**Kick-off: desktop AI learning companion robot**

Families with children in early education want a learning aid that a child can simply talk to, without handling a phone or tablet. We will make a talking table-top robot with a turning head and two swinging arms, standing on a base. It stays where it is put.

The child strokes the head and asks a question. The robot answers aloud over home Wi-Fi, turns, waves, and blinks, winks or smiles. We plan 30,000 a year.

**Targets**
- Size: at most 240 mm high, 215 mm wide and 160 mm deep. Mass: at most 800 g.
- Head: 45 degrees each way at 120 degrees/s. Arms: 30 degrees back and 100 forward at 180 degrees/s. The hands carry nothing.
- Four hours of use on a charge, and usable while charging. The socket is USB-C, 5 V, and must admit a plug body of 12.35 x 6.5 mm.
- It must not fall over on a 15 degree slope with both arms raised forward.
- Children will hold and force the head and arms. The drives must survive that.
- One press of a button must stop all movement.

**Toy abuse tests**
- 90 N pull on a hand, along the arm
- 67 N pull that spreads an arm sideways
- 90 N upward pull on the head
- 110 N push on top of the head
- 850 mm drop

It is used in dry rooms. A repairer must be able to change the battery with a screwdriver, leaving head and arms in place.

**Our factory**

We are a toy maker with our own plastics moulding shop. No mould may need more than three side slides, a collapsing core or hand-loaded inserts. Assembly is by hand, with screwdrivers and simple jigs.

---

**What a child does to it**

The motion itself is easy. An arm weighs about 24 g and reaches 62 mm below its shoulder axis. Even with all its mass at the tip it needs 0.024 x 9.81 x 0.062 = 0.015 N m. The head, about 198 g, is balanced on a vertical axis. With its mass taken at 40 mm radius, bringing it to 120 degrees/s in 0.1 s takes 0.198 x 0.040² x 21 = 0.007 N m, plus friction.

The abuse loads set the structure. The 67 N sideways pull at the hand's tip puts 67 x 0.062 = 4.2 N m into a shoulder. The 90 N pull on the head has to reach the base through every joint on the way.

**Standing on a slope**

The torso stands on two 20 mm pads on a round base 141 mm across. On the pads alone it would have only 20 mm of depth to hold up a heavy head.

The cell could lie in the base to lower the weight. But the cell is 18.5 x 69 mm, and clear of the ribs the base has 19.7 mm of height and only 66 mm of length between its two circuit boards. The cell therefore goes low in the torso, and a flat steel plate of 96 x 50 x 2 mm, about 75 g, goes in the base.

I estimate the centre of mass at 88 mm. Raised arms move it about 2 mm forward, and the front feet are 29.5 mm ahead of the middle. It tips off those feet at about atan(27/88) = 17 degrees. Without the plate that falls to about 15.5. Past that point it rocks some 3 degrees onto the base's underside, whose flat reaches out to 62 mm, before it can fall.

**Drives that give way**

All three axes use one bought micro servo: 3.7 V, 0.15 N m stall, 250:1 gears, 180 degrees of travel. The arms need 130 degrees, which leaves 25 at each end for trimming.

Limiting the motor current would not protect the gears when a child turns the arm from outside. Each servo therefore drives through a sprung face clutch. An acetal driver carries two ridges with 30 degree flanks, and a nylon part is pressed onto them. The spring gives about 2.09 N/mm x 5.5 mm = 11.5 N. With friction I estimate slip at 0.065 to 0.095 N m greased, and under 0.12 dry. That is above the running load and below stall. A washer and an axial screw into the output shaft close the spring's force there, so the servo's bearings carry no thrust.

The arms have no wires and no stops. A stop would take the child's full force, whereas a forced arm just clicks round. The price is that the clutch re-engages every half turn, so an arm can settle half a turn out until someone turns it back.

**A neck with wires through it**

A servo directly under the head is simplest, but it blocks the way for the head's 15 wires. I stand it 20 mm behind the axis and use a 1:1 pair of module 1 gears with 20 teeth. This leaves a 12 mm bore in the acetal spindle. The harness twists between two grommets. A lug stops the head at 50 degrees, 5 beyond its travel.

The spindle's 34 mm journal runs in an ABS ring. The push of 110 N lands on about 200 mm² of the ring's top, or 0.55 MPa. The upward pull goes through a flange under the ring, four ring screws, the frame and the pads. The neck axis lies 10 mm behind the middle of the frame's web, so two ribs 9 mm deep stiffen the web against bending.

The head sits down between the shoulder peaks, which keeps the robot low. I estimate the closest gap in turning at about 1 mm.

**Shoulders that hold a pull**

The two shoulder servos lie end to end across the torso. Each clutch sits inside an acetal boss of 18.5 mm, which runs in a flanged nylon bush. A flat blade into the arm, 14 mm high and 2.6 mm thick, would see about 49 MPa under the sideways pull, so the boss carries an I-section of the same height with 8 x 2 mm chords. Its section modulus is about 197 mm³, so 4.2 N m gives 21 MPa at its root, and the pull itself adds 1 MPa.

**A face without a screen**

A display could show more, but it puts a glass panel right behind the face in a drop test. Blink, wink and smile need only four lit halves. Each eye is a diffusing ring over LEDs, with a divider between its upper and lower half. One smoked polycarbonate lens covers both.

**Shells and their moulds**

Head and torso split into front and rear shells, so shoulder bushes, ears and collar flange are trapped as the halves close. At 30,000 a year these are injection mouldings in ABS, with 2.2 mm walls and 0.7 degree draft. Screws enter from the rear down moulded wells. The torso frame needs the most complex mould, with three slides. In the clutches, gears and shoulders acetal runs against nylon, and at the neck in ABS. The head's weight rests ABS on ABS, which needs grease and a wear test. Lit parts are polycarbonate, and feet and microphone boots are silicone. The ballast and the washers that retain the springs are stamped steel, zinc plated. The foams are die cut.

**Power, boards and leads**

A protected 18650 cell holds 3.7 x 2.6 = 9.6 Wh. At an average of 2.2 W it lasts 4.4 hours. The power board runs the robot from the cable while the cell charges. At 3.7 V three stalled servos draw 1.65 A, within the servo switch's 1.7 A. On the cable's 4.5 V it is 1.65 x 4.5/3.7 = 2.0 A, over it. The clutches should slip before a stall, but starts draw as much, so the switch needs a higher rating or the starts must be staggered. The middle rear key clears a latch that opens this switch.

The Wi-Fi controller is in the head, near the lamps, two microphones and the copper touch foil under the crown. The 36 mm speaker fires through the chest. Leads from the base rise through the hollow pads.

**Building it and opening it**

The base is closed first. The frame is built with all three drives, then laid into the torso front and screwed to the pads. Cell, power board and rear shell follow from behind, then the head, and the arms last. A fork gauge sets each clutch driver on a servo held at its joint's zero. The spline leaves up to 9 degrees, which is stored as trim.

The cell comes out after ten screws: four in the rear shell, four in the power board, two in the clamp.

**Check against the brief**

- Size: met, at 217 high, 191 wide and 141 mm deep. Raised hands stay within the base's depth.
- Mass: I allotted 650 g, and the pieces add up to an estimated 726 g. Under 800 g, to be weighed.
- Travel: met for the arms, 30 degrees back and 100 forward. The head turns 45 each way with a gap of only about 1 mm, to be tested on moulded shells.
- Speeds: an arm needs 0.015 N m, and the head 0.007 plus about 0.018 of friction at a coefficient of 0.5, against a slip of at least 0.065; 120 and 180 degrees/s are to be tested.
- Four hours: 4.4 calculated. Converter losses and ageing can use up that margin, so to be tested. Above 9.6/4 = 2.4 W at the cell, the load must fall or the cell grow.
- Use while charging: provided by the power path, to be tested.
- USB-C: met. An opening of 12.6 x 6.8 mm would leave the plug just over 0.1 mm a side, while the socket's board can shift 0.2 mm on its screws and also turn. The screws stand 9.5 mm off the middle and 22 mm behind the drum's outside, so the plug can move sideways there by up to 0.2 + 0.2 x 22/9.5 = 0.66 mm. The opening is therefore 14 x 7.2 mm, which leaves 0.8 mm a side and 0.35 mm above and below. To be tested with a plug before the base drum's mould is released.
- Slope: about 17 degrees on the feet, a thin margin, to be tested.
- Forced joints: slip torque is to be tested greased and dry. The head's stop lug takes whatever a child applies beyond 50 degrees, and is a weak spot. What torque its root of about 5 x 2.3 mm bears has to be worked out before the collar's mould is released.
- Stop button: one press cuts the servos' supply. Whether gear friction then holds raised arms is to be tested.
- Pulls and push: the sections worked out above see 22 MPa at most, against about 60 at yield for acetal, but the boss's 2 mm end wall behind the I-section, the screw threads in plastic and the shells round the shoulder bushes are not proven. To be worked out and tested.
- Drop: to be tested.
- Battery change: met, with head and arms in place, though ten screws make it slow.
- Moulds: met, three slides at most.
- Assembly by hand: missed in two places. The palms are welded ultrasonically and the face bezel is heat-staked. Both need screws or snaps instead, unless the factory accepts these processes.

design.py (build123d, millimetres) builds the pieces and their assembly, and ends with product, the parts list, where each made piece names the folder of its shop programs. Its other words: bodies: what moves as one, the first standing still; joins: how the copies of a body hold; joints: a tree, each at 0 in the pose drawn; flexible: thin and springy; couples: gears, screws, belts and cables; cables: drawn only; order: each copy with the way it comes from, and how far; show: about six seconds of the product at work; limbs: a latch, tab or flap that bends as part of its piece; yearly: how many are made in a year; spec: the ratings, loads, sizes and flows of such a product; drives: what moves each axis; tools: tool points with their payload. Part 1 of 3:

FILE: design.py
"""Desktop AI learning companion robot: a turning head and two swinging arms on a torso that stands on a round base."""

import math
from functools import cache

from build123d import *


X, Y, Z = Vector(1, 0, 0), Vector(0, 1, 0), Vector(0, 0, 1)
SIDES = (1, -1)  # the robot's left (+x) and right
FRONT, REAR = -1, 1

# ---- Mouldings and screws
WALL, DRAFT, SEAM = 2.2, 0.7, 0.15
LIP_FROM, LIP_TO, LIP_HIGH = 1.1, 2.1, 1.5  # step joint between shell halves, measured in from the skin
BOARD_T, GATE_SINK = 1.6, 0.45
# Thread-forming screws: thread, length, pilot hole, clearance hole, boss, counterbore
SHELL_SCREW = dict(d=2.6, length=10, pilot=2.05, clear=3.0, boss=5.4, bore=5.6)
SMALL_SCREW = dict(d=2.2, length=7, pilot=1.75, clear=2.6, boss=4.6, bore=4.8)
TRIM_SCREW = dict(d=1.7, length=5, pilot=1.3, clear=2.0, boss=3.6, bore=3.6)
EAR_SCREW = dict(SMALL_SCREW, pilot=1.85)  # polycarbonate takes a wider pilot hole
TOWER_WALL, TOWER_FLOOR = 1.4, 2.0

# ---- Axes
SHOULDER_Z, NECK_Z, HEAD_Z = 101, 121, 167
HEAD_RANGE, OVERTRAVEL, ARM_BACK, ARM_FORWARD = 45, 5, 30, 100

# ---- Base (heights from the floor)
BASE_R, BASE_TOP_R, BASE_DECK_R = 70.7, 70, 66
BASE_SKIRT_Z, BASE_EDGE_Z, BASE_TOP_Z, BASE_UNDER_Z = 6, 23.7, 25.4, 23.2
GROOVE_W, GROOVE_DEEP = 0.8, 0.4
DOT_D, DOT_DEEP, DOT_PITCH, DOT_OUTER_R, DOT_RINGS = 1.5, 0.5, 2.6, 64, 10
PLAIN_HALF_W, PLAIN_TO_Y = 27, -54  # smooth patch round the lights
BOTTOM_Z, BOTTOM_FLAT_R, BOTTOM_R, BOTTOM_RIM_Z = 1.5, 62, 67.9, 9
BOTTOM_RIB_R, BOTTOM_RIB_Z = 54.5, 10  # a ring rib from the screw wells past the feet
FOOT_D, FOOT_STEM_D, FOOT_BARB_D = 6, 3.4, 4.6
FEET = [(s * 51, t * 29.5) for s in SIDES for t in SIDES]
BASE_SCREWS, BASE_BOSS_Z = [(s * 36, t * 46) for s in SIDES for t in SIDES], 11
BALLAST_L, BALLAST_W, BALLAST_T, BALLAST_CORNER, BALLAST_Z, BALLAST_SCREW_X = 96, 50, 2, 6, 8, 36
LIGHT_X, LIGHT_Y, LIGHT_D, PINHOLE_D = 9.2, -45.5, 7.8, 2
WINDOW_FLANGE_D, WINDOW_FLANGE_T = 10.4, 1.2  # a skirt under the flange stands on the light board
LIGHT_BOARD, LIGHT_BOARD_HOLES, LIGHT_BOARD_Z = (46, 20), [(-19, -3), (19, -3)], 16.4
PORT_BOARD, PORT_BOARD_HOLES, PORT_BOARD_Y, PORT_BOARD_Z = (26, 36), [(-9.5, 0), (9.5, 0)], 48.8, 12
PORT_W, PORT_H, PORT_Z = 14, 7.2, 15.2  # takes the overmould of a USB Type-C plug, 12.35 x 6.5, with the board shifted and turned on its screws
PAD_X, PAD_D, PAD_BORE, PAD_SEAT_Z, PAD_TOP_Z, PAD_SCREW_X = 26, 20, 16.4, 24.9, 34, 5.8
LUG_W, LUG_T, GUSSET_X, GUSSET_T = 8.4, 2.4, 3.1, 1.2
BASE_RIB_T, BASE_RIB_DEEP, BASE_RIB_Y, PLUG_WAY = 1.2, 6.5, 30, (5.4, 12)  # the way passes a JST PH plug

# ---- Torso (heights from the floor). Outlines are the right half of the front view, from the bottom up.
TORSO_Z, TORSO_DEPTH, TORSO_FULL = 74, 44, 2.8
TORSO = [(0, 26.5), (16, 26.7), (30, 27.8), (40, 30.4), (48, 35.2), (53.2, 42.3), (56.5, 52), (58, 63), (58.3, 75), (57.8, 89),
         (56.8, 102), (55.8, 112), (54, 119), (51, 124.2), (46.5, 127.4), (38, 130), (20, 131.6), (0, 132)]
# The scoop between the shoulder peaks: its rim on the chest, its line across the deck, and how far forward the rim lies
SCOOP_RIM = [(0, 101), (14, 101.1), (24, 102.4), (28.8, 105), (32, 108.4), (35.2, 113.4), (38.2, 118.6), (41.2, 123.6), (43.6, 127.2), (49, 135.4)]
SCOOP_DECK = [(0, 120.6), (14, 120.6), (24, 120.6), (30, 120.6), (34.5, 120.6), (38, 121.4), (40.5, 123.2), (42.8, 125.6), (45.1, 127.8), (50.5, 136)]
SCOOP_REACH = [41.8, 41.4, 40, 38.2, 36.6, 34.6, 32.4, 30.5, 29.5, 29]
SCOOP_MIDDLE = [(-1, 120.6), (8, 120.4), (16, 120.2), (23, 119.9), (29, 118.8), (34, 116), (37.6, 111.5), (39.8, 106.5), (41.4, 102.8), (44, 101.2),
                (49, 100.8), (56, 100.5)]  # its section in the middle: depth, height
PLATE_EDGE = [(0, 40.1), (15, 40.3), (25.5, 41), (32.8, 42.7), (38.9, 46.6), (43.2, 52.6), (45.6, 61), (46.2, 75), (46.4, 91), (47.2, 101.6),
              (49.3, 110), (52, 115.6), (54.6, 118.7), (59, 122.5)]
PLATE_NECK = [(0, 98.7), (15, 98.9), (25.3, 100.3), (30.1, 103.1), (33.8, 107), (37.2, 112.3), (40.4, 117.8), (43.8, 123.3), (46.6, 127), (51, 132)]
PLATE_PROUD, PLATE_UNDER, RECESS_DEEP, RECESS_BACK = 0.5, 1.3, 1.4, 3.2
GRILLE_D, GRILLE_Y, GRILLE_BACK_Y, GRILLE_HOLE_D = 32.6, -43.2, -41, 1.2
GRILLE_RINGS = [(4.1, 8), (6.7, 14), (9.3, 20), (11.9, 24)]  # radius, holes
CHEST_SCREW_Z, CHEST_SCREW_Y, CHEST_SEAT_Y = 47.5, -37.7, -36.2
PLATE_BOSSES, PLATE_BOSS_Y = [(s * 37, 98) for s in SIDES], -28
STRAP_TIP, STRAP_LEAN, STRAP_TONGUE_W, STRAP_TONGUE_ROOT_Y = (49.6, 121.8), 39, 8.6, -12.5  # the rear shell traps a tongue on each strap
CORNER_Y, CORNER_Z, CORNER_HOLE_D, CORNER_RIB_X = -18, 45, 5.2, 46.5
TORSO_SCREWS = [(s * x, z) for s in SIDES for x, z in ((39.1, 112), (48.5, 58))]
VENT_Z, VENT_COUNT, VENT_PITCH, VENT_L, VENT_W = 54, 7, 5, 12, 2
KEY_Z, KEY_PITCH, KEY_D, KEY_ARM_L, KEY_FACE_Y, KEY_BAR_Y, KEY_NUB_Y = 82, 13, 8.6, 14, 44.8, 38.8, 37.4
KEY_BOARD, KEY_BOARD_HOLES, KEY_BOARD_Y = (56, 22), [(-24, 4), (24, 4)], 34

# ---- Speaker
SPEAKER_D, SPEAKER_RIM, SPEAKER_DEEP, SPEAKER_Y, GASKET_T, GASKET_W = 36, 3, 10, -39.6, 2, 3.5  # the foam is squeezed to 1.4
CUP_DEEP, CUP_EAR_X, CUP_EAR_Y, CUP_NOTCH = 13, 24, -33, 2.4

# ---- Frame, cell and power board
WEB_Y, WEB_T, WEB_HALF_W, WEB_BOTTOM_Z, WEB_WAIST_Z, WAIST_R = -11, 2, 43.5, 38, 79.2, 6
SPINE_X, SPINE_DEEP = 20.4, 9  # two ribs on the web's front carry a pull on the head down to the pads
FRAME_SCREWS, SOCKET_D, SOCKET_DEEP, CORNER_PLAY = [(s * 38.5, 74) for s in SIDES], 9, 3, 0.2  # sockets pilot the frame on the front shell's bosses
CHEEK_X, CHEEK_REAR_Y, CHEEK_TOP_Z, SHELF_Z, LEDGE_X, LEDGE_T, SERVO_ARM_T = 24, 11, 114, 80.2, 21.9, 6.4, 4.7
CHEEK_FOOT_Z = 64  # the cheeks slope down to the web
SEAT_X, SEAT_Z, SEAT_T = 16, 111.6, 2  # two ledges carry the neck spindle until the collar lifts it
CELL_D, CELL_L, CELL_Y, CELL_Z, CRADLE_X = 18.5, 69, 5, 55, 18  # protected 18650; cell and clamp come out rearward, under the neck servo
CLAMP_W, CLAMP_EAR_W, CLAMP_LOW, CLAMP_SCREWS = 34, 8, 6, [(s * 13, -s * 13.4) for s in SIDES]  # the upper screw stands beside that servo
CELL_PLAY, CELL_PAD = 0.6, (26, 8, 6)  # the foam pad is squeezed to 4.75 and holds the cell against its clamp
HARNESS_D, HARNESS_X, HARNESS_Y, FORK_Z, FORK_W, FORK_T, FORK_SLOT = 4, -19.5, 20.7, 80.1, 12, 2, 7  # 14 free over the plug, where the wires fan out
GROMMET_BORE, GROMMET_LIP, GROMMET_RIM = 3.8, 1.5, 1.6
POWER_BOARD, POWER_BOARD_CORNER, POWER_BOARD_Y, POWER_BOARD_Z = (84, 26), 4, 17, 50.5
POWER_BOARD_HOLES = [(s * 38, t * 9) for s in SIDES for t in SIDES]

# ---- Micro servo, measured from the top of its gear boss along the output
SERVO_L, SERVO_W, SERVO_OFFSET, SERVO_TOP, SERVO_BOTTOM = 23, 12.2, 5.3, -4, -29
SERVO_TAB_L, SERVO_TAB_UNDER, SERVO_TAB_T, SERVO_HOLES = 32.4, -10.8, 2.5, (-8.7, 19.3)
OUTPUT_D, OUTPUT_ROOT_D, OUTPUT_TEETH, OUTPUT_L = 4.8, 4.3, 20, 3.5  # the micro servos' 20-tooth horn spline
SERVO_LEAD, SERVO_LEAD_W, SERVO_LEAD_OUT, SERVO_PLAY = (8, -25), 3.2, 1, 0.25  # where the lead leaves the case's side
SHOULDER_SERVO_X, NECK_SERVO_Z = 41, 94

# ---- Overload clutch, in the servo's coordinates
CLUTCH_D, CLUTCH_FACE, CLUTCH_SEAT, STEM_D, STEM_END, SLEEVE_D, SLEEVE_END = 14, 4.8, 7, 5.6, 15, 8.2, 13.8
RIDGE_HIGH, RIDGE_CREST, RIDGE_FLANK, RETAINER_D, RETAINER_HOLE, RETAINER_T, CLUTCH_SCREW_L = 0.8, 0.7, 30, 11, 2.2, 0.8, 16
# The spring presses with 11.5 to 13.2 N. With the friction of ridges, keys, sleeve and spring (acetal on nylon, 0.1 to 0.2 greased) a clutch slips
# at 0.065 to 0.095 N m, and dry under 0.12: below the servo's stall
SPRING_OD, SPRING_WIRE, SPRING_COILS, SPRING_FREE = 10.6, 0.9, 3.5, 13.5
DOG_W, DOG_R, DOG_FROM, RIDGE_R = 2.4, 6, 5.3, 5.7  # the ridges pass inside the keys when the clutch slips

# ---- Shoulder, measured along its axis from the robot's middle. It has no stop and no wires: a forced arm clicks round on its clutch
BOSS_D = 18.5
BOSS_BORE, BOSS_FROM, BOSS_TO, BOSS_FLANGE_D, BOSS_FLANGE_T = 15, 43.8, 61.4, 22.4, 2
BLADE_T, BLADE_W, BLADE_EYE_R, BLADE_SCREW_X = 2.6, 14, 3.2, 68
CHORD_W, CHORD_T, CHORD_ENDS = 8, 2, {1: 68.5, -1: 74}  # an upper and a lower chord make the blade an I-beam
BUSH_D, BUSH_FROM, BUSH_TO, BUSH_FLANGE_D, BUSH_FLANGE_T = 22.6, 46, 53.2, 26, 2
RUNNING_PLAY, SADDLE_T, SADDLE_RIB_T, THRUST_HALF_W, LEAD_IN = 0.25, 1.8, 1.5, 5.8, 0.6

# ---- Neck (origin on its axis, at the seam)
COLLAR_D, COLLAR_HIGH, COLLAR_LIFT = 58, 10, 0.4
COLLAR_FLOOR, COLLAR_RECESS, HARNESS_BORE = 2.8, 0.6, 12
COLLAR_FLANGE_D, COLLAR_FLANGE_T, COLLAR_WEB_T = 63, 2, 1.3  # the flange lies in slotted webs of both head shells
STOP_TAB_ANGLE, STOP_HIGH, NECK_KEY_DEEP = 16, 2.6, 2
COLLAR_SCREW_R, COLLAR_SCREW_ANGLES = 13.2, (20, 160, 270)  # uneven, so that the collar fits one way only
JOURNAL_D, RING_D, RING_Z, RING_T, SPINDLE_FLANGE_D = 34, 39.4, -7, 2.2, 38
RING_SCREWS, RING_PILOT_DEEP = [(s * CHEEK_X, t * 6.5) for s in SIDES for t in SIDES], 5.3
RING_PEGS, RING_PEG_D, RING_PEG_L = [(s * CHEEK_X, 1.5) for s in SIDES], 2.2, 2  # off the middle, so that the ring fits one way only
MODULE, TEETH, BACKLASH, GEAR_Z, GEAR_W = 1, 20, 0.2, -16.2, 5.6
ADDENDUM, DEDENDUM = 1.15, 1.35  # long teeth for moulded gears: the contact ratio is 1.75, and 1.4 with all play taken up
PINION_Y, PINION_HUB_D = MODULE * TEETH, 17.2

# ---- Head (origin on the ear axis). Ovals: half width, top, bottom, fullness above and below.
HEAD = (57.3, 49.6, -47.6, 2.55, 2.8)
BEZEL = (41.3, 33.9, -34.8, 3.4, 3.45)
BEZEL_CREST = (40.7, 33.3, -28.6, 3.3, 3.65)
LENS = (39, 31.9, -26.7, 3.2, 3.7)
HEAD_FLAT_X, HEAD_REAR_DEPTH, HEAD_REAR_FULL, FACE_Y, TRAY_Y, TRAY_T = 51.5, 45, 3, -38.8, -35, 2
FACE_ROWS = [(0, 1), (0.155, 0.982), (0.31, 0.945), (0.465, 0.87), (0.605, 0.755), (0.735, 0.59), (0.845, 0.4), (0.935, 0.19), (1, 0)]
LENS_BACK_Y, LENS_EDGE_Y, LENS_FACE_Y, LENS_T, LENS_FLANGE = -35.7, -37.3, -40, 2, 0.7
LENS_TAPE_T = 1  # the bezel squeezes it to 0.7
LENS_ROWS = [(0.1, 0), (0.7, 0.3), (2, 0.61), (4, 0.85), (6, 0.97), (7.6, 1)]  # inset, share of the bulge
CREST_Y, CREST_LEAN = -40.3, 0.028
EYE_X, EYE_Z, EYE_D, PUPIL_D, GLINT_D, GLINT_AT = 19.4, 3.5, 20.6, 15.8, 3.4, (-3.5, 3.5)
EYE_RIM_D, EYE_FACE_Y = 23, -37.9  # the eyes are light guides over LEDs, shut in behind the smoked lens
EYE_T, EYE_FLOOR, EYE_FLAT, PUPIL_STEP = 2, 1.5, 9.2, 0.4
STAKE_AT, STAKE, STAKE_HEAD = (3, 8, 14), (4, 1), (5, 2.4, 0.8)  # the bezel's tabs: points of its outline, section, staked head
CROWN = [(0, 38.6), (8, 38.6), (15, 38.7), (20.5, 39.8), (24.4, 42.8), (27.4, 46.7), (31, 52.5)]
CROWN_T, CROWN_REAR_Y, CROWN_SCREWS, CROWN_BOSS_Z = 2, 34.6, [(s * 10, -7) for s in SIDES], 38.5
HOOK_W, HOOK_Z, HOOK_REACH, HOOK_GUSSET_T, HOOK_GUSSET_END = 16, 34, 2, 1, (22, 45.8)  # the rear shell slides over a hook under the crown's rear edge
MIC_AT, MIC_D, MIC_H, MIC_SEAT_Z, MIC_PORT_D = [(s * 15, 8) for s in SIDES], 6, 2.7, 45.6, 2.4
BOOT_D, BOOT_BORE, BOOT_LIP = 8.4, 5.7, 0.8
HEAD_SCREWS, HEAD_BOSS_Y = [(s * x, z) for s in SIDES for x, z in ((28, 27), (30, -24))], -12
COLLAR_LUGS = [(s * 17, -28) for s in SIDES]
CARRIER_SCREWS, CARRIER_SEAT_Y, CARRIER_Y, CARRIER_T = [(s * 14, EYE_Z + t * 18) for s in SIDES for t in SIDES], -29, -37, 1.9
CARRIER_TUBE_D, CARRIER_TUBE_BORE, DIVIDER_T = 22.8, 18.4, 1.2  # a divider parts the light for each eye's upper and lower half
EYE_BOARD, EYE_BOARD_HOLES, EYE_BOARD_Y = (66, 28), [(0, 10), (0, -1)], -23.5
MAIN_BOARD, MAIN_BOARD_Y = (82, 36), -14
MAIN_BOARD_HOLES = [(s * 37, t * 14) for s in SIDES for t in SIDES]

# ---- Ears, measured along their axis from the head's middle
EAR_FROM, EAR_FLANGE_D, EAR_FLANGE_T, EAR_D, EAR_FACE_D, EAR_FACE_X = 47.4, 55, 1.7, 52.8, 48.4, 55.6
DOME_D, DOME_TIP_X, DOME_T, DOME_SKIRT_D, DOME_STEP_X = 44, 64.2, 1.5, 47, 53.9
INSERT_D, INSERT_TIP_X, INSERT_SEGMENTS = 39.6, 61, 12
EAR_BOARD_D, EAR_BOARD_HOLES, EAR_BOARD_X = 29, [(0, 10.5), (0, -10.5)], 52.6

# ---- Sockets, in their boards' own coordinates
POWER_SOCKETS = {"cell": (37, 0), "port": (PAD_X, 9), "speaker": (-37.5, 0), "neck harness": (HARNESS_X, -9.5), "keys": (14, 9), "lights": (-PAD_X, 9),
                 "right": (-2, -9), "neck": (8, -9), "left": (18, -9)}
MAIN_SOCKETS = {"neck harness": (0, 13.5), "eyes": (19, 14), "left ear": (37, 2), "right ear": (-37, 2), "left microphone": (-20.5, -14.4),
                "right microphone": (-29, -14.4), "touch": (22, -14.4)}
EYE_SOCKET, KEY_SOCKET, LIGHT_SOCKET, PORT_SOCKET = (0, -10.5), (-21.5, 6.6), (0, 6.6), (0, -13.5)
XH_HIGH, PH_HIGH, GH_HIGH = 7, 5.8, 4.1  # JST sockets

# ---- Arm (origin on the seam under the cap, z up the arm, x outward)
ARM_X, ARM_Z, SPLAY, ARM_FLAT_X = 71.4, 92.8, 22, 59
ARM_WALL, CAP_T, SEAM_TILT, WRIST_TILT, ARM_GROOVE = 1.8, 1.4, 4.6, -6, 0.7
FOREARM = [(11.7, 2), (12.45, -19), (12.1, -37)]  # radius, height
FOREARM_L = 33.6
CAP = (12.4, 11.4, -13.4, 2.05, 2.7)  # half depth, outer and inner side, fullness outside and inside
CAP_APEX_X, CAP_HIGH, CAP_FULL, CAP_EDGE_X, CAP_EDGE_TILT, CAP_CORNER = -3.5, 23.2, 2.45, -1.5, 7.5, 3
CAP_SCREW_Z, CAP_PAD_X, CAP_SCREW_X, PRY_Z = 9.6, 7.5, 8.8, -29
TONGUE_L = 3.7
ARM_PINS = [(s * 6, z) for s, z in ((1, -6), (-1, -18))]
HAND_X, HAND_Z, HAND_DEEP, HAND_FULL, HAND_LIP_R = 78, 53.5, 17.6, 2.5, 1.4
HAND = (10.8, 15, -14.1, 2.3, 2.3)
WRIST_Y, WRIST_Z, WRIST_SEAT_X, WRIST_RIB_T = 4.8, 63, 76.6, 1.4
FIN_T, FIN_X, FIN_TOP_Z, FIN_WEB_Z, FIN_PLAY = 1.6, 85.4, 75, 73, 0.15  # two fins on the hand bear on webs in the arm, so that a pull can't tip it
PALM_Z, PALM_D, PALM_TIP, PALM_SEAT, PALM_T, CUFF_R, CUFF_DEEP = -1.5, 15.2, -4.8, 4.2, 1.5, 80, 1.7  # from the hand's origin
PALM_GATE_Z = -12.2  # a flat for the gate's scar
DIRECTOR_HIGH, DIRECTOR_W, DIRECTOR_INSET = 0.3, 0.5, 1.7  # the palm's energy director, drawn as moulded: the weld sinks it by its height
ARM_WEB_T, ARM_WEB_DEEP = 1.8, 13

SHOULDERS = [Plane((0, 0, SHOULDER_Z), x_dir=-Z, z_dir=X * s).location for s in SIDES]
SERVOS = [*(axis * Pos(0, 0, SHOULDER_SERVO_X) for axis in SHOULDERS), Pos(0, PINION_Y, NECK_SERVO_Z)]  # left, right, neck
ARM = Pos(ARM_X, 0, ARM_Z) * Rot(0, -SPLAY, 0)
UPRIGHT = ARM.inverse()  # the robot's own axes, seen from the arm
HAND_PLACE = Pos(HAND_X, 0, HAND_Z) * Rot(0, 0, -90)  # the hand's y points outward


# ======== Shapes that many pieces use ========

def slope(degrees):
    return math.tan(math.radians(degrees))


def polar(r, degrees):
    return r * math.cos(math.radians(degrees)), r * math.sin(math.radians(degrees))


def facing(side, x, y, z):
    """Lays a piece across the robot, with its own z toward the front or the rear."""
    return Plane((x, y, z), x_dir=X, z_dir=Y * side).location


def block(x0, x1, y0, y1, z0, z1):
    return Solid.make_box(abs(x1 - x0), abs(y1 - y0), abs(z1 - z0), Plane((min(x0, x1), min(y0, y1), min(z0, z1))))


def rod(at, way, d, length, draft=0):
    """A round of diameter d at its tip, which runs along way and widens by the draft."""
    plane = Plane(at, z_dir=way)
    return Solid.make_cone(d / 2, d / 2 + length * slope(draft), length, plane) if draft else Solid.make_cylinder(d / 2, length, plane)


def rib(x0, x1, z0, z1, tip, root, draft=0.6):
    """A wall along y, at size on its tip and thicker toward its root."""
    w, h, length = abs(x1 - x0), abs(z1 - z0), abs(root - tip)
    grow = length * slope(draft)
    wedge = Solid.make_wedge(w, length, h, -grow, -grow, w + grow, h + grow).moved(Pos(-w / 2, 0, -h / 2))
    return wedge.moved(Pos((x0 + x1) / 2, tip, (z0 + z1) / 2) * Rot(0, 0, 0 if root > tip else 180))


def boss(at, way, screw, length):
    return rod(at, way, screw["boss"], length, DRAFT)


def pilot(at, way, screw, depth):
    """The hole that a screw forms its thread in, with draft and a lead-in."""
    return rod(at, way, screw["pilot"] + 0.07, depth, -0.55).fuse(rod(at, way, screw["d"] + 0.2, 0.4, -40))


def cored_pilot(at, way, screw, length):
    """The hole through a long boss: past the screw's reach it is cored out from the far end."""
    return pilot(at, way, screw, screw["length"]).fuse(coring(at, way, screw, length))


def coring(at, way, screw, length):
    return rod(Vector(at) + way * (screw["length"] - 0.5), way, screw["pilot"] + 0.4, length - screw["length"] + 0.5, 0.6)


def tower(at, way, screw, length):
    """The sleeve down which a screw reaches its boss."""
    return rod(at, way, screw["bore"] + 2 * TOWER_WALL, length, DRAFT)


def tower_bore(at, way, screw, length):
    return rod(Vector(at) + way * TOWER_FLOOR, way, screw["bore"], length, DRAFT).fuse(rod(Vector(at) - way, way, screw["clear"], 2 * TOWER_FLOOR))


def gate_flat(r, foot, lean=-1):
    """Sinks the scar of a gate on +x below the bore that the piece sits in."""
    return block(0, 3, -8, 8, -1, 8).moved(Pos(r - GATE_SINK, 0, foot) * Rot(0, lean, 0))


def sector(r0, r1, middle, angle, z0, z1):
    """Part of a ring about z."""
    section = Face(Wire.make_polygon([(r0, 0, z0), (r1, 0, z0), (r1, 0, z1), (r0, 0, z1)]))
    return Solid.revolve(section, angle, Axis.Z).rotate(Axis.Z, middle - angle / 2)


def oval(half_width, top, bottom, full_above, full_below, count=16):
    """Half of a rounded outline, from its bottom to its top; fullness 2 is an ellipse."""
    middle, points = (top + bottom) / 2, []
    for k in range(count + 1):
        c, s = polar(1, 180 * k / count - 90)
        n = full_above if s > 0 else full_below
        r = (abs(c) ** n + abs(s) ** n) ** (-1 / n)
        points.append((half_width * r * abs(c) * (0 < k < count), middle + (top - middle) * r * s))
    return points


def inset(half, by):
    """The half outline moved to its left: inward, for one that runs from the bottom up."""
    before = [(-half[1][0], half[1][1]), *half[:-1]]
    after = [*half[1:], (-half[-2][0], half[-2][1]) if half[-1][0] == 0 else None]
    moved = []
    for a, p, b in zip(before, half, after):
        way = (Vector(p) - Vector(a)).normalized()
        way = (way + (Vector(b) - Vector(p)).normalized()).normalized() if b else way
        moved.append((p[0] - way.Y * by if p[0] else 0, p[1] + way.X * by))
    return moved


def blend(a, b, share):
    return [(p[0] + (q[0] - p[0]) * share, p[1] + (q[1] - p[1]) * share) for p, q in zip(a, b)]


def spacing(points):
    run = [0]
    for a, b in zip(points, points[1:]):
        run.append(run[-1] + math.dist(a, b))
    return run


def contour(half, y, like=None):
    """The closed outline across y (one value, or one for each point). The sections of one loft are spaced alike."""
    whole = lambda h: [*h, *((-p[0], *p[1:]) for p in h[-2::-1])]
    points = [(x, y[k] if isinstance(y, list) else y, z) for k, (x, z) in enumerate(half)]
    return Wire([Edge.make_spline([Vector(p) for p in whole(points)[:-1]], periodic=True, parameters=spacing(whole(like or half)))])


def valley(half, y, like):
    """An open U across y, from right to left."""
    whole = lambda h: [*((-x, z) for x, z in h[:0:-1]), *h]
    return Edge.make_spline([Vector(x, y, z) for x, z in whole(half)], parameters=spacing(whole(like)))


def closed_over(half):
    """Closes a U by an arch well above it; the outline then starts at the arch's crown."""
    x, z = half[-1]
    return [*half, (x + 1, z + 7), (x - 6, z + 13), (x / 2, z + 15), (0, z + 15)][::-1]


def drafted(half, y0, y1, by0=0, by1=0):
    """A ruled body along y between two insets of one outline."""
    return Solid.make_loft([contour(inset(half, by0), y0, half), contour(inset(half, by1), y1, half)], ruled=True)


def pillow(half, centre, depth, full, wall=0, rows=13):
    """A cushion along y: the outline at y = 0 shrinks toward the height centre until it closes at depth."""
    rim, pole, sections = inset(half, wall), [(0, centre)] * len(half), []
    for k in range(rows):
        c, s = polar(1, 84 * k / (rows - 1))
        r = (c ** full + s ** full) ** (-1 / full)
        sections.append(contour(blend(pole, rim, r * c * (1 - 0.025 * r * s)), depth * (1 - wall / abs(depth)) * r * s, half))
    return Solid.make_loft(sections)


def lathe(*points):
    """A body of revolution about z from its section (r, z); a list of points among them is a smooth curve."""
    with BuildPart() as turned:
        with BuildSketch(Plane.XZ):
            with BuildLine():
                runs = [p if isinstance(p, list) else [p] for p in points]
                for run, following in zip(runs, [*runs[1:], runs[0]]):
                    if len(run) > 1:
                        ThreePointArc(*run) if len(run) == 3 else Spline(*run)
                    Line(run[-1], following[0])
            make_face()
        revolve(axis=Axis.Z)
    return turned.part


def dome_curve(r, base, tip):
    """A flattened dome, from its rim to its middle."""
    return [(r * a, base + (tip - base) * b) for a, b in ((1, 0), (0.93, 0.32), (0.81, 0.62), (0.66, 0.82), (0.46, 0.94), (0.22, 0.99), (0, 1))]


def gear_section():
    """Involute spur teeth, pressure angle 20 degrees, with a tooth on +x."""
    pitch_r = MODULE * TEETH / 2
    base_r, tip_r, root_r = pitch_r * math.cos(math.radians(20)), pitch_r + ADDENDUM * MODULE, pitch_r - DEDENDUM * MODULE
    involute = lambda r: math.tan(a := math.acos(base_r / r)) - a
    half = lambda r: math.degrees((math.pi * MODULE - BACKLASH) / 4 / pitch_r + involute(pitch_r) - involute(max(r, base_r)))
    edges = []
    for k in range(TEETH):
        at = lambda r, side, step=0: polar(r, 360 * (k + step) / TEETH + side * half(r))
        flank = (base_r, (base_r + tip_r) / 2, tip_r)
        edges += [Edge.make_line(at(root_r, -1), at(base_r, -1)), Edge.make_three_point_arc(*(at(r, -1) for r in flank)),
                  Edge.make_line(at(tip_r, -1), at(tip_r, 1)), Edge.make_three_point_arc(*(at(r, 1) for r in flank[::-1])),
                  Edge.make_line(at(base_r, 1), at(root_r, 1)), Edge.make_line(at(root_r, 1), at(root_r, -1, 1))]
    return Face(Wire(edges))


def flat_board(size, holes, corner=2):
    with BuildPart() as board:
        with BuildSketch():
            RectangleRounded(*size, corner) if isinstance(size, tuple) else Circle(size / 2)
            with Locations(*holes):
                Circle(SMALL_SCREW["clear"] / 2, mode=Mode.SUBTRACT)
        extrude(amount=BOARD_T)
    return board.part


# ======== Skins: the outer bodies that shells and covers are cut from ========

@cache
def torso_pillow(side, wall=0):
    return pillow(TORSO, TORSO_Z, side * TORSO_DEPTH, TORSO_FULL, wall)


@cache
def scoop(side, wall=0):
    rim, deck = inset(SCOOP_RIM, -wall), inset(SCOOP_DECK, -wall)
    middle, end, sections = Edge.make_spline([Vector(p) for p in SCOOP_MIDDLE]), SCOOP_MIDDLE[-1][0], []
    for k in range(36):
        depth, z, _ = middle @ (k / 35)
        share = (z - SCOOP_RIM[0][1]) / (SCOOP_DECK[0][1] - SCOOP_RIM[0][1])
        lag = (depth + 1) / (SCOOP_REACH[0] + 1) * (1 - (max(depth - 36, 0) / (end - 36)) ** 3)  # the sides lie further back, as the chest does
        ys = [side * (depth - lag * (SCOOP_REACH[0] - reach + wall)) for reach in [SCOOP_REACH[-1]] * 4 + SCOOP_REACH[::-1]]
        sections.append(contour(closed_over(inset(blend(rim, deck, share), -depth * slope(DRAFT))), ys, closed_over(SCOOP_DECK)))
    return Solid.make_loft(sections)


@cache
def torso_body(side, wall=0):
    return torso_pillow(side, wall).cut(scoop(side, wall))


def torso_rim(wall):
    """The section at the shells' joint."""
    return Face(contour(inset(TORSO, wall), 0, TORSO)) - Face(contour(closed_over(inset(SCOOP_DECK, -wall)), 0, closed_over(SCOOP_DECK)))


def head_rim(wall):
    crown = Face(contour(closed_over(inset(CROWN, -wall)), 0, closed_over(CROWN)))
    return Face(contour(inset(oval(*HEAD), wall), 0, oval(*HEAD))) - crown


def step_joint(rim, side):
    """The front shell's lip, or the rebate that the rear shell has for it."""
    outer, inner, y0, y1 = (LIP_FROM, LIP_TO, -0.4, LIP_HIGH) if side == FRONT else (LIP_FROM - 0.1, WALL + 0.6, -1, LIP_HIGH + 0.2)
    band = (rim(outer) - rim(inner)).faces()
    return [Solid.extrude(face.moved(Pos(0, y0, 0)), Y * (y1 - y0)) for face in band]


def plate_prism(by):
    """The chest plate's outline, straps and all, run through the front half with draft."""
    sections = []
    for y, more in ((1, 0.35), (-TORSO_DEPTH - 2, -0.15)):
        edge, neck = (valley(inset(half, way * (by + more)), y, half) for half, way in ((PLATE_EDGE, 1), (PLATE_NECK, -1)))
        sections.append(Wire([edge, Edge.make_line(edge @ 1, neck @ 1), neck, Edge.make_line(neck @ 0, edge @ 0)]))
    return Solid.make_loft(sections, ruled=True)


@cache
def head_pillow(side, wall=0):
    if side == REAR:
        return pillow(oval(*HEAD), 0, HEAD_REAR_DEPTH, HEAD_REAR_FULL, wall)
    rim, face = inset(oval(*HEAD), wall), inset(oval(*BEZEL), 0.5 * wall - 1.2)
    return Solid.make_loft([contour(blend(face, rim, share), (FACE_Y + 0.85 * wall) * t, oval(*HEAD)) for t, share in FACE_ROWS])


def crown_trough(side, by=0, drop=0.5):
    """The dip in the top of the head that the crown panel lies in; it drops toward front and rear for draft."""
    ends = ((0, 0), (side * 50, drop))
    return Solid.make_loft([contour(closed_over(inset(CROWN, -by - more)), y, closed_over(CROWN)) for y, more in ends], ruled=True)


@cache
def head_body(side, wall=0):
    flats = rib(wall - HEAD_FLAT_X + 0.7, HEAD_FLAT_X - wall - 0.7, -60, 60, side * 60, -side)
    return (head_pillow(side, wall) & flats).cut(crown_trough(side, wall))


@cache
def shoulder_dome(wall):
    """The top of the arm: the cap's skin, or a surface inside it."""
    dome = pillow(oval(*CAP), CAP_APEX_X, CAP_HIGH + 2, CAP_FULL, wall)
    return dome.moved(Plane((0, 0, -2), x_dir=Y, z_dir=X).location)


def beyond_seam(height, tilt, way, side):
    """All that lies above (way 1) or below a seam across the arm, with draft for the half on that side."""
    return block(-40, 40, -40, 40, 0, way * 60).moved(Pos(0, 0, height) * Rot(0, -tilt, 0) * Rot(-way * side * DRAFT, 0, 0))


@cache
def hand_body(wall=0):
    return pillow(oval(*HAND), -0.5, HAND_DEEP, HAND_FULL, wall, rows=10)


@cache
def arm_body(side, wall=0):
    """Forearm and upper arm in one, with the groove between them."""
    (r0, z0), (r1, z1), (r2, z2) = ((r - wall, z) for r, z in FOREARM)
    with BuildPart() as arm:
        add(lathe((0, z0), [(r0, z0), (r1, z1), (r2, z2)], (0, z2)).rotate(Axis.Z, 180))
        add([beyond_seam(-ARM_GROOVE / 2 - wall, SEAM_TILT, 1, side), beyond_seam(wall - FOREARM_L, WRIST_TILT, -1, side)], mode=Mode.SUBTRACT)
        if not wall:
            fillet(arm.faces().sort_by(Axis.Z)[0].edges(), 2.2)
        flat = rib(0, ARM_FLAT_X + wall - 0.2, 60, 130, -side * 20, side * 20).moved(UPRIGHT)
        add(shoulder_dome(CAP_T + 0.1 + wall).cut(beyond_seam(ARM_GROOVE / 2 + wall, SEAM_TILT, -1, side), flat))
        add(rod((-0.6, 0, -4), Z, 19.6 - 2 * wall, 8))
    return arm.part.moved(ARM)


# ======== Base ========

def dot_places():
    places = []
    for ring in range(DOT_RINGS):
        r = DOT_OUTER_R - ring * DOT_PITCH
        count = 2 * round(math.pi * r / DOT_PITCH)
        places += [polar(r, 90 + 360 * k / count) for k in range(count)]
    return [(x, y) for x, y in places if not (abs(x) < PLAIN_HALF_W and PLAIN_TO_Y < y < 0)]


def port_opening(y0=BASE_DECK_R):
    with BuildPart() as opening:
        with BuildSketch(Plane((0, y0, PORT_Z), x_dir=X, z_dir=Y)):
            RectangleRounded(PORT_W, PORT_H, 1)
        extrude(amount=BASE_R + 2 - y0, taper=-1)
    return opening.part


def hanging_bosses():
    """Place, lower end and screw of each boss under the base's top."""
    return [*(((x, y, BASE_BOSS_Z), SHELL_SCREW) for x, y in BASE_SCREWS),
            *(((x, LIGHT_Y + y, LIGHT_BOARD_Z + BOARD_T), SMALL_SCREW) for x, y in LIGHT_BOARD_HOLES),
            *(((x, PORT_BOARD_Y + y, PORT_BOARD_Z + BOARD_T), SMALL_SCREW) for x, y in PORT_BOARD_HOLES)]


def base_ribs():
    """A frame of ribs under each pad; the outer ones run on to the screw bosses."""
    half, inner, outer, reach = BASE_RIB_T / 2, PAD_X - PAD_D / 2, *BASE_SCREWS[0]
    spans = [(inner - half, inner + half, -BASE_RIB_Y - half, BASE_RIB_Y + half), (outer - half, outer + half, 2 - reach, reach - 2),
             *((inner, outer, t * BASE_RIB_Y - half + 0.05, t * BASE_RIB_Y + half - 0.05) for t in SIDES)]
    return [rib(s * x0, s * x1, y0, y1, 0, BASE_RIB_DEEP + 0.3).moved(Pos(0, 0, BASE_UNDER_Z - BASE_RIB_DEEP) * Rot(90, 0, 0)) for s in SIDES for x0, x1, y0, y1 in spans]


def make_base_drum():
    groove_r, groove_z = BASE_DECK_R - GROOVE_W, BASE_TOP_Z - GROOVE_DEEP
    mouth = Wire.make_polygon([(*polar(0.6 * DOT_D, 60 * k), 0.1 * DOT_DEEP) for k in range(6)])
    dot = Solid.make_loft([Vertex(0, 0, -DOT_DEEP), mouth], ruled=True)  # the round dimples are six-sided
    with BuildPart() as drum:
        add(lathe((0, BASE_TOP_Z), (groove_r, BASE_TOP_Z), (BASE_DECK_R - GROOVE_W / 2, groove_z), (BASE_DECK_R, BASE_TOP_Z),
                  (BASE_TOP_R, BASE_EDGE_Z), (BASE_R, BASE_SKIRT_Z), (BASE_R - WALL, BASE_SKIRT_Z), (BASE_TOP_R - WALL, BASE_EDGE_Z - 1.6),
                  (groove_r - 1, BASE_UNDER_Z), (0, BASE_UNDER_Z)))
        add([*(boss(at, Z, screw, BASE_UNDER_Z + 0.3 - at[2]) for at, screw in hanging_bosses()), *base_ribs()])
        add([pilot(at, Z, screw, BASE_UNDER_Z + 0.7 - at[2]) for at, screw in hanging_bosses()], mode=Mode.SUBTRACT)
        with BuildSketch(Plane.XY.offset(PAD_SEAT_Z)):
            with GridLocations(2 * PAD_X, 0, 2, 1):
                Circle(PAD_D / 2 + SEAM)
        extrude(amount=1, mode=Mode.SUBTRACT)
        with BuildSketch(Plane.XY.offset(BASE_UNDER_Z)):
            with GridLocations(2 * PAD_X, 0, 2, 1):
                RectangleRounded(*PLUG_WAY, 1)
                with GridLocations(2 * PAD_SCREW_X, 0, 2, 1):
                    Circle(SHELL_SCREW["clear"] / 2)
            with Locations((0, LIGHT_Y)):
                Circle(PINHOLE_D / 2)
                with GridLocations(2 * LIGHT_X, 0, 2, 1):
                    Circle(LIGHT_D / 2 + 0.1)
        extrude(amount=3, mode=Mode.SUBTRACT)
        add(port_opening(), mode=Mode.SUBTRACT)
        add(Compound([dot.moved(Pos(x, y, BASE_TOP_Z)) for x, y in dot_places()]), mode=Mode.SUBTRACT, clean=False)
    return drum.part


def make_base_bottom():
    floor = BOTTOM_Z + 2
    with BuildPart() as bottom:
        add(lathe((0, BOTTOM_Z), [(BOTTOM_FLAT_R, BOTTOM_Z), (65.8, 2.9), (BOTTOM_R - 0.1, BASE_SKIRT_Z)], (BOTTOM_R, BOTTOM_RIM_Z), (BOTTOM_R - 2, BOTTOM_RIM_Z),
                  [(BOTTOM_R - 2.1, BASE_SKIRT_Z + 0.4), (64.5, 4.4), (BOTTOM_FLAT_R - 0.2, floor)], (0, floor)))
        add([tower((x, y, BASE_BOSS_Z), -Z, SHELL_SCREW, BASE_BOSS_Z - floor + 0.5) for x, y in BASE_SCREWS])
        add(lathe((BOTTOM_RIB_R - 0.7, floor), (BOTTOM_RIB_R + 0.7, floor), (BOTTOM_RIB_R + 0.6, BOTTOM_RIB_Z), (BOTTOM_RIB_R - 0.6, BOTTOM_RIB_Z)))
        add([tower_bore((x, y, BASE_BOSS_Z), -Z, SHELL_SCREW, BASE_BOSS_Z) for x, y in BASE_SCREWS], mode=Mode.SUBTRACT)
        seats = [(s * BALLAST_SCREW_X, 0, BALLAST_Z) for s in SIDES]
        add([boss(at, -Z, SMALL_SCREW, BALLAST_Z - floor + 0.5) for at in seats])
        add([rib(-1, 1, -BALLAST_W / 2, BALLAST_W / 2, 0, BALLAST_Z - floor + 0.5).moved(Pos(s * 20, 0, BALLAST_Z) * Rot(-90, 0, 0)) for s in SIDES])
        add([pilot(at, -Z, SMALL_SCREW, 5.5) for at in seats], mode=Mode.SUBTRACT)
        with BuildSketch():
            with Locations(*FEET):
                Circle(FOOT_STEM_D / 2)
        extrude(amount=floor + 1, mode=Mode.SUBTRACT)
    return bottom.part


def make_ballast():
    with BuildPart() as ballast:
        with BuildSketch():
            RectangleRounded(BALLAST_L, BALLAST_W, BALLAST_CORNER)
            with GridLocations(2 * BALLAST_SCREW_X, 0, 2, 1):
                Circle(SMALL_SCREW["clear"] / 2, mode=Mode.SUBTRACT)
        extrude(amount=BALLAST_T)
    return ballast.part


def make_foot():
    stem, neck = FOOT_STEM_D / 2, BOTTOM_Z + 2
    return lathe((0, 0), [(FOOT_D / 2 - 0.6, 0), (FOOT_D / 2 - 0.2, 0.2), (FOOT_D / 2, 0.6)], (FOOT_D / 2, BOTTOM_Z), (stem, BOTTOM_Z), (stem, neck),
                 (FOOT_BARB_D / 2, neck), (FOOT_BARB_D / 2, neck + 0.4), (1.2, neck + 2.4), (0, neck + 2.4))


def make_light_window():
    high, foot, r = BASE_TOP_Z - BASE_UNDER_Z, LIGHT_BOARD_Z + BOARD_T + 0.05 - BASE_UNDER_Z, WINDOW_FLANGE_D / 2
    return lathe((0, -WINDOW_FLANGE_T), (r - 1.3, -WINDOW_FLANGE_T), (r - 1.2, foot), (r - 0.06, foot), (r, -WINDOW_FLANGE_T), (r, 0), (LIGHT_D / 2, 0),
                 dome_curve(LIGHT_D / 2 - 0.05, high, high + 0.8))


def make_light_board():
    return flat_board(LIGHT_BOARD, LIGHT_BOARD_HOLES)


def make_port_board():
    return flat_board(PORT_BOARD, PORT_BOARD_HOLES)


def lug_gussets(foot, top, deep, deep_on_top):
    """Two webs that stand back from the edges of an upright lug, clear of its screw's head."""
    side = Face(Wire.make_polygon([(-LUG_W, y, z) for y, z in ((-1, foot), (deep + 1, foot), (deep_on_top, top), (-1, top))]))
    return [rib(s * GUSSET_X, s * (GUSSET_X + GUSSET_T), 0, deep, 0, top - foot, 0.55).moved(Pos(0, 0, top) * Rot(-90, 0, 0)) & Solid.extrude(side, X * 2 * LUG_W) for s in SIDES]


def make_torso_pad():
    high, lug_y, eye = PAD_TOP_Z - PAD_SEAT_Z, WEB_Y + WEB_T, CHEST_SCREW_Z - PAD_SEAT_Z
    with BuildPart() as pad:
        with BuildSketch():
            Circle(PAD_D / 2)
        extrude(amount=high, taper=0.6)
        with BuildSketch():
            Circle(PAD_BORE / 2)
            with Locations((0, lug_y + LUG_T)):
                Rectangle(PAD_D, PAD_D, align=(Align.CENTER, Align.MAX), mode=Mode.SUBTRACT)
            with GridLocations(2 * PAD_SCREW_X, 0, 2, 1):
                Circle(SHELL_SCREW["boss"] / 2, mode=Mode.SUBTRACT)
        extrude(amount=high, taper=0.6, mode=Mode.SUBTRACT)
        add([pilot((s * PAD_SCREW_X, 0, 0), Z, SHELL_SCREW, high) for s in SIDES], mode=Mode.SUBTRACT)
        # The lug is screwed to frame and front shell
        add(rib(-LUG_W / 2 + 0.2, LUG_W / 2 - 0.2, -LUG_T / 2 + 0.15, LUG_T / 2 - 0.15, 0, eye + 3.5 - high, 0.55).moved(Pos(0, lug_y + LUG_T / 2, eye + 3.5) * Rot(-90, 0, 0)))
        add([gusset.moved(Pos(0, lug_y + 0.4, 0)) for gusset in lug_gussets(high - 1.5, eye + 3, 16.6, 2.4)])
        add(rod((0, lug_y - 1, eye), Y, SHELL_SCREW["clear"], LUG_T + 2), mode=Mode.SUBTRACT)
    return pad.part


# ======== Torso ========

def torso_openings():
    """Holes that the two shells share: neck, shoulders and pads."""
    return [rod((0, 0, NECK_Z - 6), Z, RING_D + 0.6, 10),
            *(rod((s * BUSH_TO, 0, SHOULDER_Z), X * s, BOSS_D + 0.7, 8) for s in SIDES),
            *(rod((s * PAD_X, 0, PAD_SEAT_Z), Z, PAD_D + 0.2, PAD_TOP_Z - PAD_SEAT_Z) for s in SIDES)]


def bush_pocket(s, side):
    """A saddle for the bush, boxed to the side wall above and below it, and the rib behind the boss's flange. Both flanges go in between them."""
    root, z, r = side * 36, SHOULDER_Z, BUSH_D / 2 + 0.05
    back, saddle, high = BOSS_FROM - 0.2, BUSH_FROM + BUSH_FLANGE_T + 0.25, r + 0.15 + SADDLE_RIB_T
    box = rib(s * saddle, s * 62, z - high, z + high, side * 0.1, root, 0.55)
    core = rib(s * (saddle + SADDLE_T), s * 64, z - r - 0.15, z + r + 0.15, 0, root, -0.55)
    seat = lathe((0, saddle - 1), (r + LEAD_IN + 1, saddle - 1), (r, saddle + LEAD_IN), (r, BUSH_TO + 0.2), (0, BUSH_TO + 0.2)).rotate(Axis.Z, 90 * s * side + 180)
    thrust = rib(s * (back - 1.6), s * back, z - THRUST_HALF_W, z + THRUST_HALF_W, side * (BOSS_BORE / 2 + 1), root, 0.55)
    ties = [rib(s * (back - 0.8), s * (saddle + 0.9), z + t * (THRUST_HALF_W - 1.6), z + t * (THRUST_HALF_W - 0.4), side * (BUSH_FLANGE_D / 2 + 0.3), root, 0.55) for t in SIDES]
    return [box.cut(core).cut(seat.moved(SHOULDERS[s < 0])), thrust, *ties]


def corner_rib(s):
    """The frame's corner boss slides in along a ramp."""
    ramp = block(0, -s * 3, 0, 6, -6, 6).moved(Pos(s * CORNER_RIB_X, CORNER_Y + 2, CORNER_Z) * Rot(0, 0, -s * 24))
    return rib(s * CORNER_RIB_X, s * (CORNER_RIB_X + 1.8), CORNER_Z - 4, CORNER_Z + 4, CORNER_Y + 4, -34).cut(ramp)


def corner_access(s, length=12):
    return rod((s * (CORNER_RIB_X + 1.8), CORNER_Y, CORNER_Z), X * s, CORNER_HOLE_D, length, DRAFT)


def strap_tongues(play=0):
    """At the ends of the chest plate's straps they take the place of the front shell's lip; with play, their grooves in that shell."""
    tip, root, half = LIP_HIGH, STRAP_TONGUE_ROOT_Y, STRAP_TONGUE_W / 2 + 2 * play
    band = drafted(TORSO, tip + 1, root - 1, LIP_FROM + 0.03, LIP_FROM - 0.15).cut(drafted(TORSO, tip + 2, root - 2, LIP_TO + play, LIP_TO + play + 0.2))
    return [band & rib(-4, 4, -half, half, tip, root).moved(Pos(s * STRAP_TIP[0], 0, STRAP_TIP[1]) * Rot(0, -s * STRAP_LEAN, 0)) for s in SIDES]

def make_torso_front():
    frame_seats = [*((s * PAD_X, CHEST_SCREW_Z) for s in SIDES), *FRAME_SCREWS]
    with BuildPart() as room:
        add(torso_body(FRONT, WALL))
        for wall in [*bush_pocket(1, FRONT), *bush_pocket(-1, FRONT)]:
            add(wall, mode=Mode.SUBTRACT)
        add(plate_prism(-WALL).cut(torso_pillow(FRONT, RECESS_BACK)), mode=Mode.SUBTRACT)
        add([*(boss((x, WEB_Y, z), -Y, SHELL_SCREW, 32) for x, z in [*frame_seats, *TORSO_SCREWS]),
             *(boss((s * CUP_EAR_X, CUP_EAR_Y, TORSO_Z), -Y, SMALL_SCREW, 10) for s in SIDES),
             *(tower((x, PLATE_BOSS_Y + TOWER_FLOOR, z), -Y, {"bore": SMALL_SCREW["boss"] + 0.4}, 16) for x, z in PLATE_BOSSES),
             *(corner_rib(s) for s in SIDES),
             rod((0, SPEAKER_Y + 2.4, TORSO_Z), -Y, SPEAKER_D + 3.6, 6, DRAFT)], mode=Mode.SUBTRACT)
        add([rod((s * PAD_X, CHEST_SEAT_Y + 1.6, CHEST_SCREW_Z), -Y, 10.4, 8, DRAFT) for s in SIDES], mode=Mode.SUBTRACT)
    with BuildPart() as shell:
        add(torso_body(FRONT))
        add(plate_prism(-SEAM).cut(torso_pillow(FRONT, RECESS_DEEP)), mode=Mode.SUBTRACT)
        add(strap_tongues(RECESS_DEEP - PLATE_UNDER), mode=Mode.SUBTRACT)
        add(room.part, mode=Mode.SUBTRACT)
        add([lip.cut(*(block(s * 40, s * 60, -2, 3, 112, 135) for s in SIDES)) for lip in step_joint(torso_rim, FRONT)])
        add([*torso_openings(), rod((0, -36, TORSO_Z), -Y, SPEAKER_D + 0.5, 10)], mode=Mode.SUBTRACT)
        add([*(pilot((x, WEB_Y, z), -Y, SHELL_SCREW, 17 if z > TORSO_Z else 13) for x, z in TORSO_SCREWS),
             *(cored_pilot((x, WEB_Y, z), -Y, SHELL_SCREW, 30) for x, z in FRAME_SCREWS),
             *(pilot((s * PAD_X, WEB_Y, CHEST_SCREW_Z), -Y, SHELL_SCREW, 12) for s in SIDES),
             *(pilot((s * CUP_EAR_X, CUP_EAR_Y, TORSO_Z), -Y, SMALL_SCREW, 6.5) for s in SIDES),
             *(rod((s * PAD_X, CHEST_SEAT_Y, CHEST_SCREW_Z), -Y, 7.7, 8, DRAFT) for s in SIDES),
             *(tower_bore((x, PLATE_BOSS_Y + TOWER_FLOOR, z), -Y, dict(SMALL_SCREW, bore=SMALL_SCREW["boss"] + 0.4), 14) for x, z in PLATE_BOSSES),
             *(corner_access(s) for s in SIDES)], mode=Mode.SUBTRACT)
        add([*(pilot((s * PAD_X, CHEST_SEAT_Y, CHEST_SCREW_Z), Y, SMALL_SCREW, 11.6) for s in SIDES),
             *(rod((s * (CORNER_RIB_X - 1), CORNER_Y, CORNER_Z), X * s, SMALL_SCREW["clear"], 4) for s in SIDES)], mode=Mode.SUBTRACT)
    return shell.part


def make_torso_rear():
    towers = [tower((x, WEB_Y, z), Y, SHELL_SCREW, 56) for x, z in TORSO_SCREWS]
    seats = [(x, KEY_BOARD_Y + BOARD_T, KEY_Z + z) for x, z in KEY_BOARD_HOLES]
    with BuildPart() as room:
        add(torso_body(REAR, WALL))
        add([*towers, *(boss(at, Y, SMALL_SCREW, 8) for at in seats)], mode=Mode.SUBTRACT)
        for wall in [*bush_pocket(1, REAR), *bush_pocket(-1, REAR)]:
            add(wall, mode=Mode.SUBTRACT)
        add([rod((x, KEY_BAR_Y + 0.1, z), Y, 6.6, 5, DRAFT) for x, _, z in seats], mode=Mode.SUBTRACT)
    with BuildPart() as shell:
        add(torso_body(REAR))
        add(room.part, mode=Mode.SUBTRACT)
        add([*step_joint(torso_rim, REAR), *torso_openings()], mode=Mode.SUBTRACT)
        add([tower((x, WEB_Y, z), Y, SHELL_SCREW, 2 - WEB_Y) for x, z in TORSO_SCREWS])
        add([*(tower_bore((x, WEB_Y, z), Y, SHELL_SCREW, 56) for x, z in TORSO_SCREWS), *(pilot(at, Y, SMALL_SCREW, 5.9) for at in seats)], mode=Mode.SUBTRACT)
        with BuildSketch(Plane((0, 36, 0), x_dir=X, z_dir=-Y)):
            with Locations((0, KEY_Z)), GridLocations(KEY_PITCH, 0, 3, 1):
                Circle(KEY_D / 2 + 0.3)
            with Locations((0, VENT_Z)), GridLocations(VENT_PITCH, 0, VENT_COUNT, 1):
                SlotOverall(VENT_L, VENT_W, rotation=90)
        extrude(amount=-10, mode=Mode.SUBTRACT)
    return shell.part


def grille_holes():
    return [polar(r, 90 + 360 * k / count) for r, count in GRILLE_RINGS for k in range(count)]


def make_chest_plate():
    r, on_grille = GRILLE_D / 2, Plane((0, 0, TORSO_Z), x_dir=X, z_dir=-Y)
    with BuildPart() as hollow:
        add(torso_pillow(FRONT, PLATE_UNDER))
        add([rod((0, GRILLE_BACK_Y, TORSO_Z), -Y, SPEAKER_D, 5, DRAFT),
             *(rod((s * PAD_X, CHEST_SEAT_Y, CHEST_SCREW_Z), -Y, 7.4, 8, DRAFT) for s in SIDES),
             *(boss((x, PLATE_BOSS_Y, z), -Y, SMALL_SCREW, 14) for x, z in PLATE_BOSSES)], mode=Mode.SUBTRACT)
    with BuildPart() as plate:
        add(torso_pillow(FRONT, -PLATE_PROUD) & plate_prism(0))
        add(hollow.part, mode=Mode.SUBTRACT)
        add(strap_tongues())
        # The grille: a sunk, flat disc with a groove round it
        dish = lathe((0, -GRILLE_Y), [(r - 2.4, -GRILLE_Y), (r - 1.3, -GRILLE_Y - 0.2), (r - 0.5, -GRILLE_Y - 0.7)], (r - 0.1, -GRILLE_Y - 0.7), (r + 0.4, 2 - GRILLE_Y), (0, 2 - GRILLE_Y))
        add(dish.moved(on_grille.location), mode=Mode.SUBTRACT)
        with BuildSketch(on_grille.offset(-GRILLE_BACK_Y)):
            with Locations(*grille_holes()):
                Circle(GRILLE_HOLE_D / 2)
        extrude(amount=3, mode=Mode.SUBTRACT)
        add([*(rod((s * PAD_X, CHEST_SCREW_Y, CHEST_SCREW_Z), -Y, SMALL_SCREW["bore"], 5, DRAFT).fuse(rod((s * PAD_X, CHEST_SEAT_Y + 1, CHEST_SCREW_Z), -Y, SMALL_SCREW["clear"], 4)) for s in SIDES),
             *(pilot((x, PLATE_BOSS_Y, z), -Y, SMALL_SCREW, 8.5) for x, z in PLATE_BOSSES)], mode=Mode.SUBTRACT)
    return plate.part


def make_speaker_gasket():
    with BuildPart() as gasket:
        with BuildSketch():
            Circle(SPEAKER_D / 2)
            Circle(SPEAKER_D / 2 - GASKET_W, mode=Mode.SUBTRACT)
        extrude(amount=GASKET_T)
    return gasket.part


def make_speaker():
    r = SPEAKER_D / 2
    return lathe((0, 1.5), (5, 2.6), (r - 3.5, 0.6), (r - 3.5, 0), (r, 0), (r, SPEAKER_RIM), (r - 2.6, SPEAKER_RIM), (11, 6), (10, 6), (10, SPEAKER_DEEP), (0, SPEAKER_DEEP))


def make_speaker_cup():
    """Origin on the back of the speaker's rim, z toward the rear."""
    r, ear = SPEAKER_D / 2, CUP_EAR_Y - SPEAKER_Y - SPEAKER_RIM
    with BuildPart() as cup:
        add(lathe((r - 1.7, 0), (r, 0), (r + 0.1, ear), (r - 0.1, CUP_DEEP - 1.5), (r - 1.6, CUP_DEEP), (0, CUP_DEEP), (0, CUP_DEEP - 1.8), (r - 2.5, CUP_DEEP - 1.8), (r - 1.9, CUP_DEEP - 2.4)))
        with BuildSketch(Plane.XY.offset(ear)):
            SlotCenterToCenter(2 * CUP_EAR_X, 7)
            Circle(r - 1, mode=Mode.SUBTRACT)
            with GridLocations(2 * CUP_EAR_X, 0, 2, 1):
                Circle(SMALL_SCREW["clear"] / 2, mode=Mode.SUBTRACT)
        extrude(amount=2)
        with BuildSketch():
            with Locations((0, r)):
                Rectangle(CUP_NOTCH, 6)  # the speaker's lead is laid in from the rim; the glue that seals it is left out
        extrude(amount=CUP_NOTCH, mode=Mode.SUBTRACT)
    return cup.part


def make_key_frame():
    """Three keys on spring arms. Origin on the frame's rear face, z toward the rear, y down."""
    high, nub, eye_y, eye_x = KEY_FACE_Y - KEY_BAR_Y, KEY_NUB_Y - KEY_BAR_Y, -KEY_BOARD_HOLES[0][1], abs(KEY_BOARD_HOLES[0][0])
    key = lathe((0, nub), (1.1, nub), (1.2, high - 1.4), (KEY_D / 2 - 1.4, high - 1.4), (KEY_D / 2 - 1.2, -1.2), (KEY_D / 2, -1.2), (KEY_D / 2, 0),
                [(KEY_D / 2 - 0.1, high - 0.8), (KEY_D / 2 - 0.35, high - 0.25), (KEY_D / 2 - 0.9, high)], (0, high))
    with BuildPart() as frame:
        with BuildSketch():
            with Locations((0, -KEY_ARM_L)):
                Rectangle(2 * eye_x + 3, 3)
            with Locations((0, (eye_y - KEY_ARM_L) / 2)), GridLocations(2 * eye_x, 0, 2, 1):
                Rectangle(3, KEY_ARM_L + eye_y)
        extrude(amount=-1.6)
        with BuildSketch():
            with Locations((0, -KEY_ARM_L)), GridLocations(KEY_PITCH, 0, 3, 1):
                Rectangle(2.6, KEY_ARM_L - KEY_D / 2 + 0.7, align=(Align.CENTER, Align.MIN))
        extrude(amount=-1.2)
        add([key.moved(Pos(k * KEY_PITCH, 0)) for k in (-1, 0, 1)])
        sleeve = KEY_BAR_Y - KEY_BOARD_Y - BOARD_T
        add([rod((s * eye_x, eye_y, -sleeve), Z, 7.4, sleeve, DRAFT) for s in SIDES])
        add([rod((s * eye_x, eye_y, -sleeve), Z, SMALL_SCREW["boss"] + 0.2, sleeve, DRAFT) for s in SIDES], mode=Mode.SUBTRACT)
    return frame.part


def make_key_board():
    return flat_board(KEY_BOARD, [(x, -z) for x, z in KEY_BOARD_HOLES])


def make_power_board():
    return flat_board(POWER_BOARD, POWER_BOARD_HOLES, POWER_BOARD_CORNER)


def servo_seats(place):
    """Where the two tabs of a servo bear on the frame, and the way its screws come from."""
    way = (place * Pos(0, 0, 1)).position - place.position
    return [((place * Pos(x, 0, SERVO_TAB_UNDER)).position, way) for x in SERVO_HOLES]


def servo_window(place):
    """The case's way through a cheek, with a notch for its lead."""
    long, wide, notch, levels = SERVO_L / 2 + SERVO_PLAY, SERVO_W / 2 + SERVO_PLAY, SERVO_LEAD_W / 2 + 0.6, (SERVO_TAB_UNDER - 7.6, SERVO_TAB_UNDER + 1)
    window = block(SERVO_OFFSET - long, SERVO_OFFSET + long, -wide, wide, *levels)
    return window.fuse(block(SERVO_LEAD[0] - notch, SERVO_LEAD[0] + notch, 0, wide + SERVO_LEAD_OUT + 0.5, *levels)).moved(place)


def peg_seats():
    """A hole and a slot for the neck ring's pegs."""
    (x0, y), (x1, _), half, floor = *RING_PEGS, RING_PEG_D / 2 + 0.05, CHEEK_TOP_Z - RING_PEG_L - 0.3
    return [rod((x0, y, floor), Z, 2 * half, RING_PEG_L + 0.5), block(x1 - 2.6, x1 + 2.6, y - half, y + half, floor, CHEEK_TOP_Z + 0.2)]


def frame_posts():
    """Tip and screw of the posts for the power board and the cell's clamp."""
    return [*(((x, POWER_BOARD_Y, POWER_BOARD_Z + z), SMALL_SCREW) for x, z in POWER_BOARD_HOLES),
            *(((x, CELL_Y, CELL_Z + z), SHELL_SCREW) for x, z in CLAMP_SCREWS)]
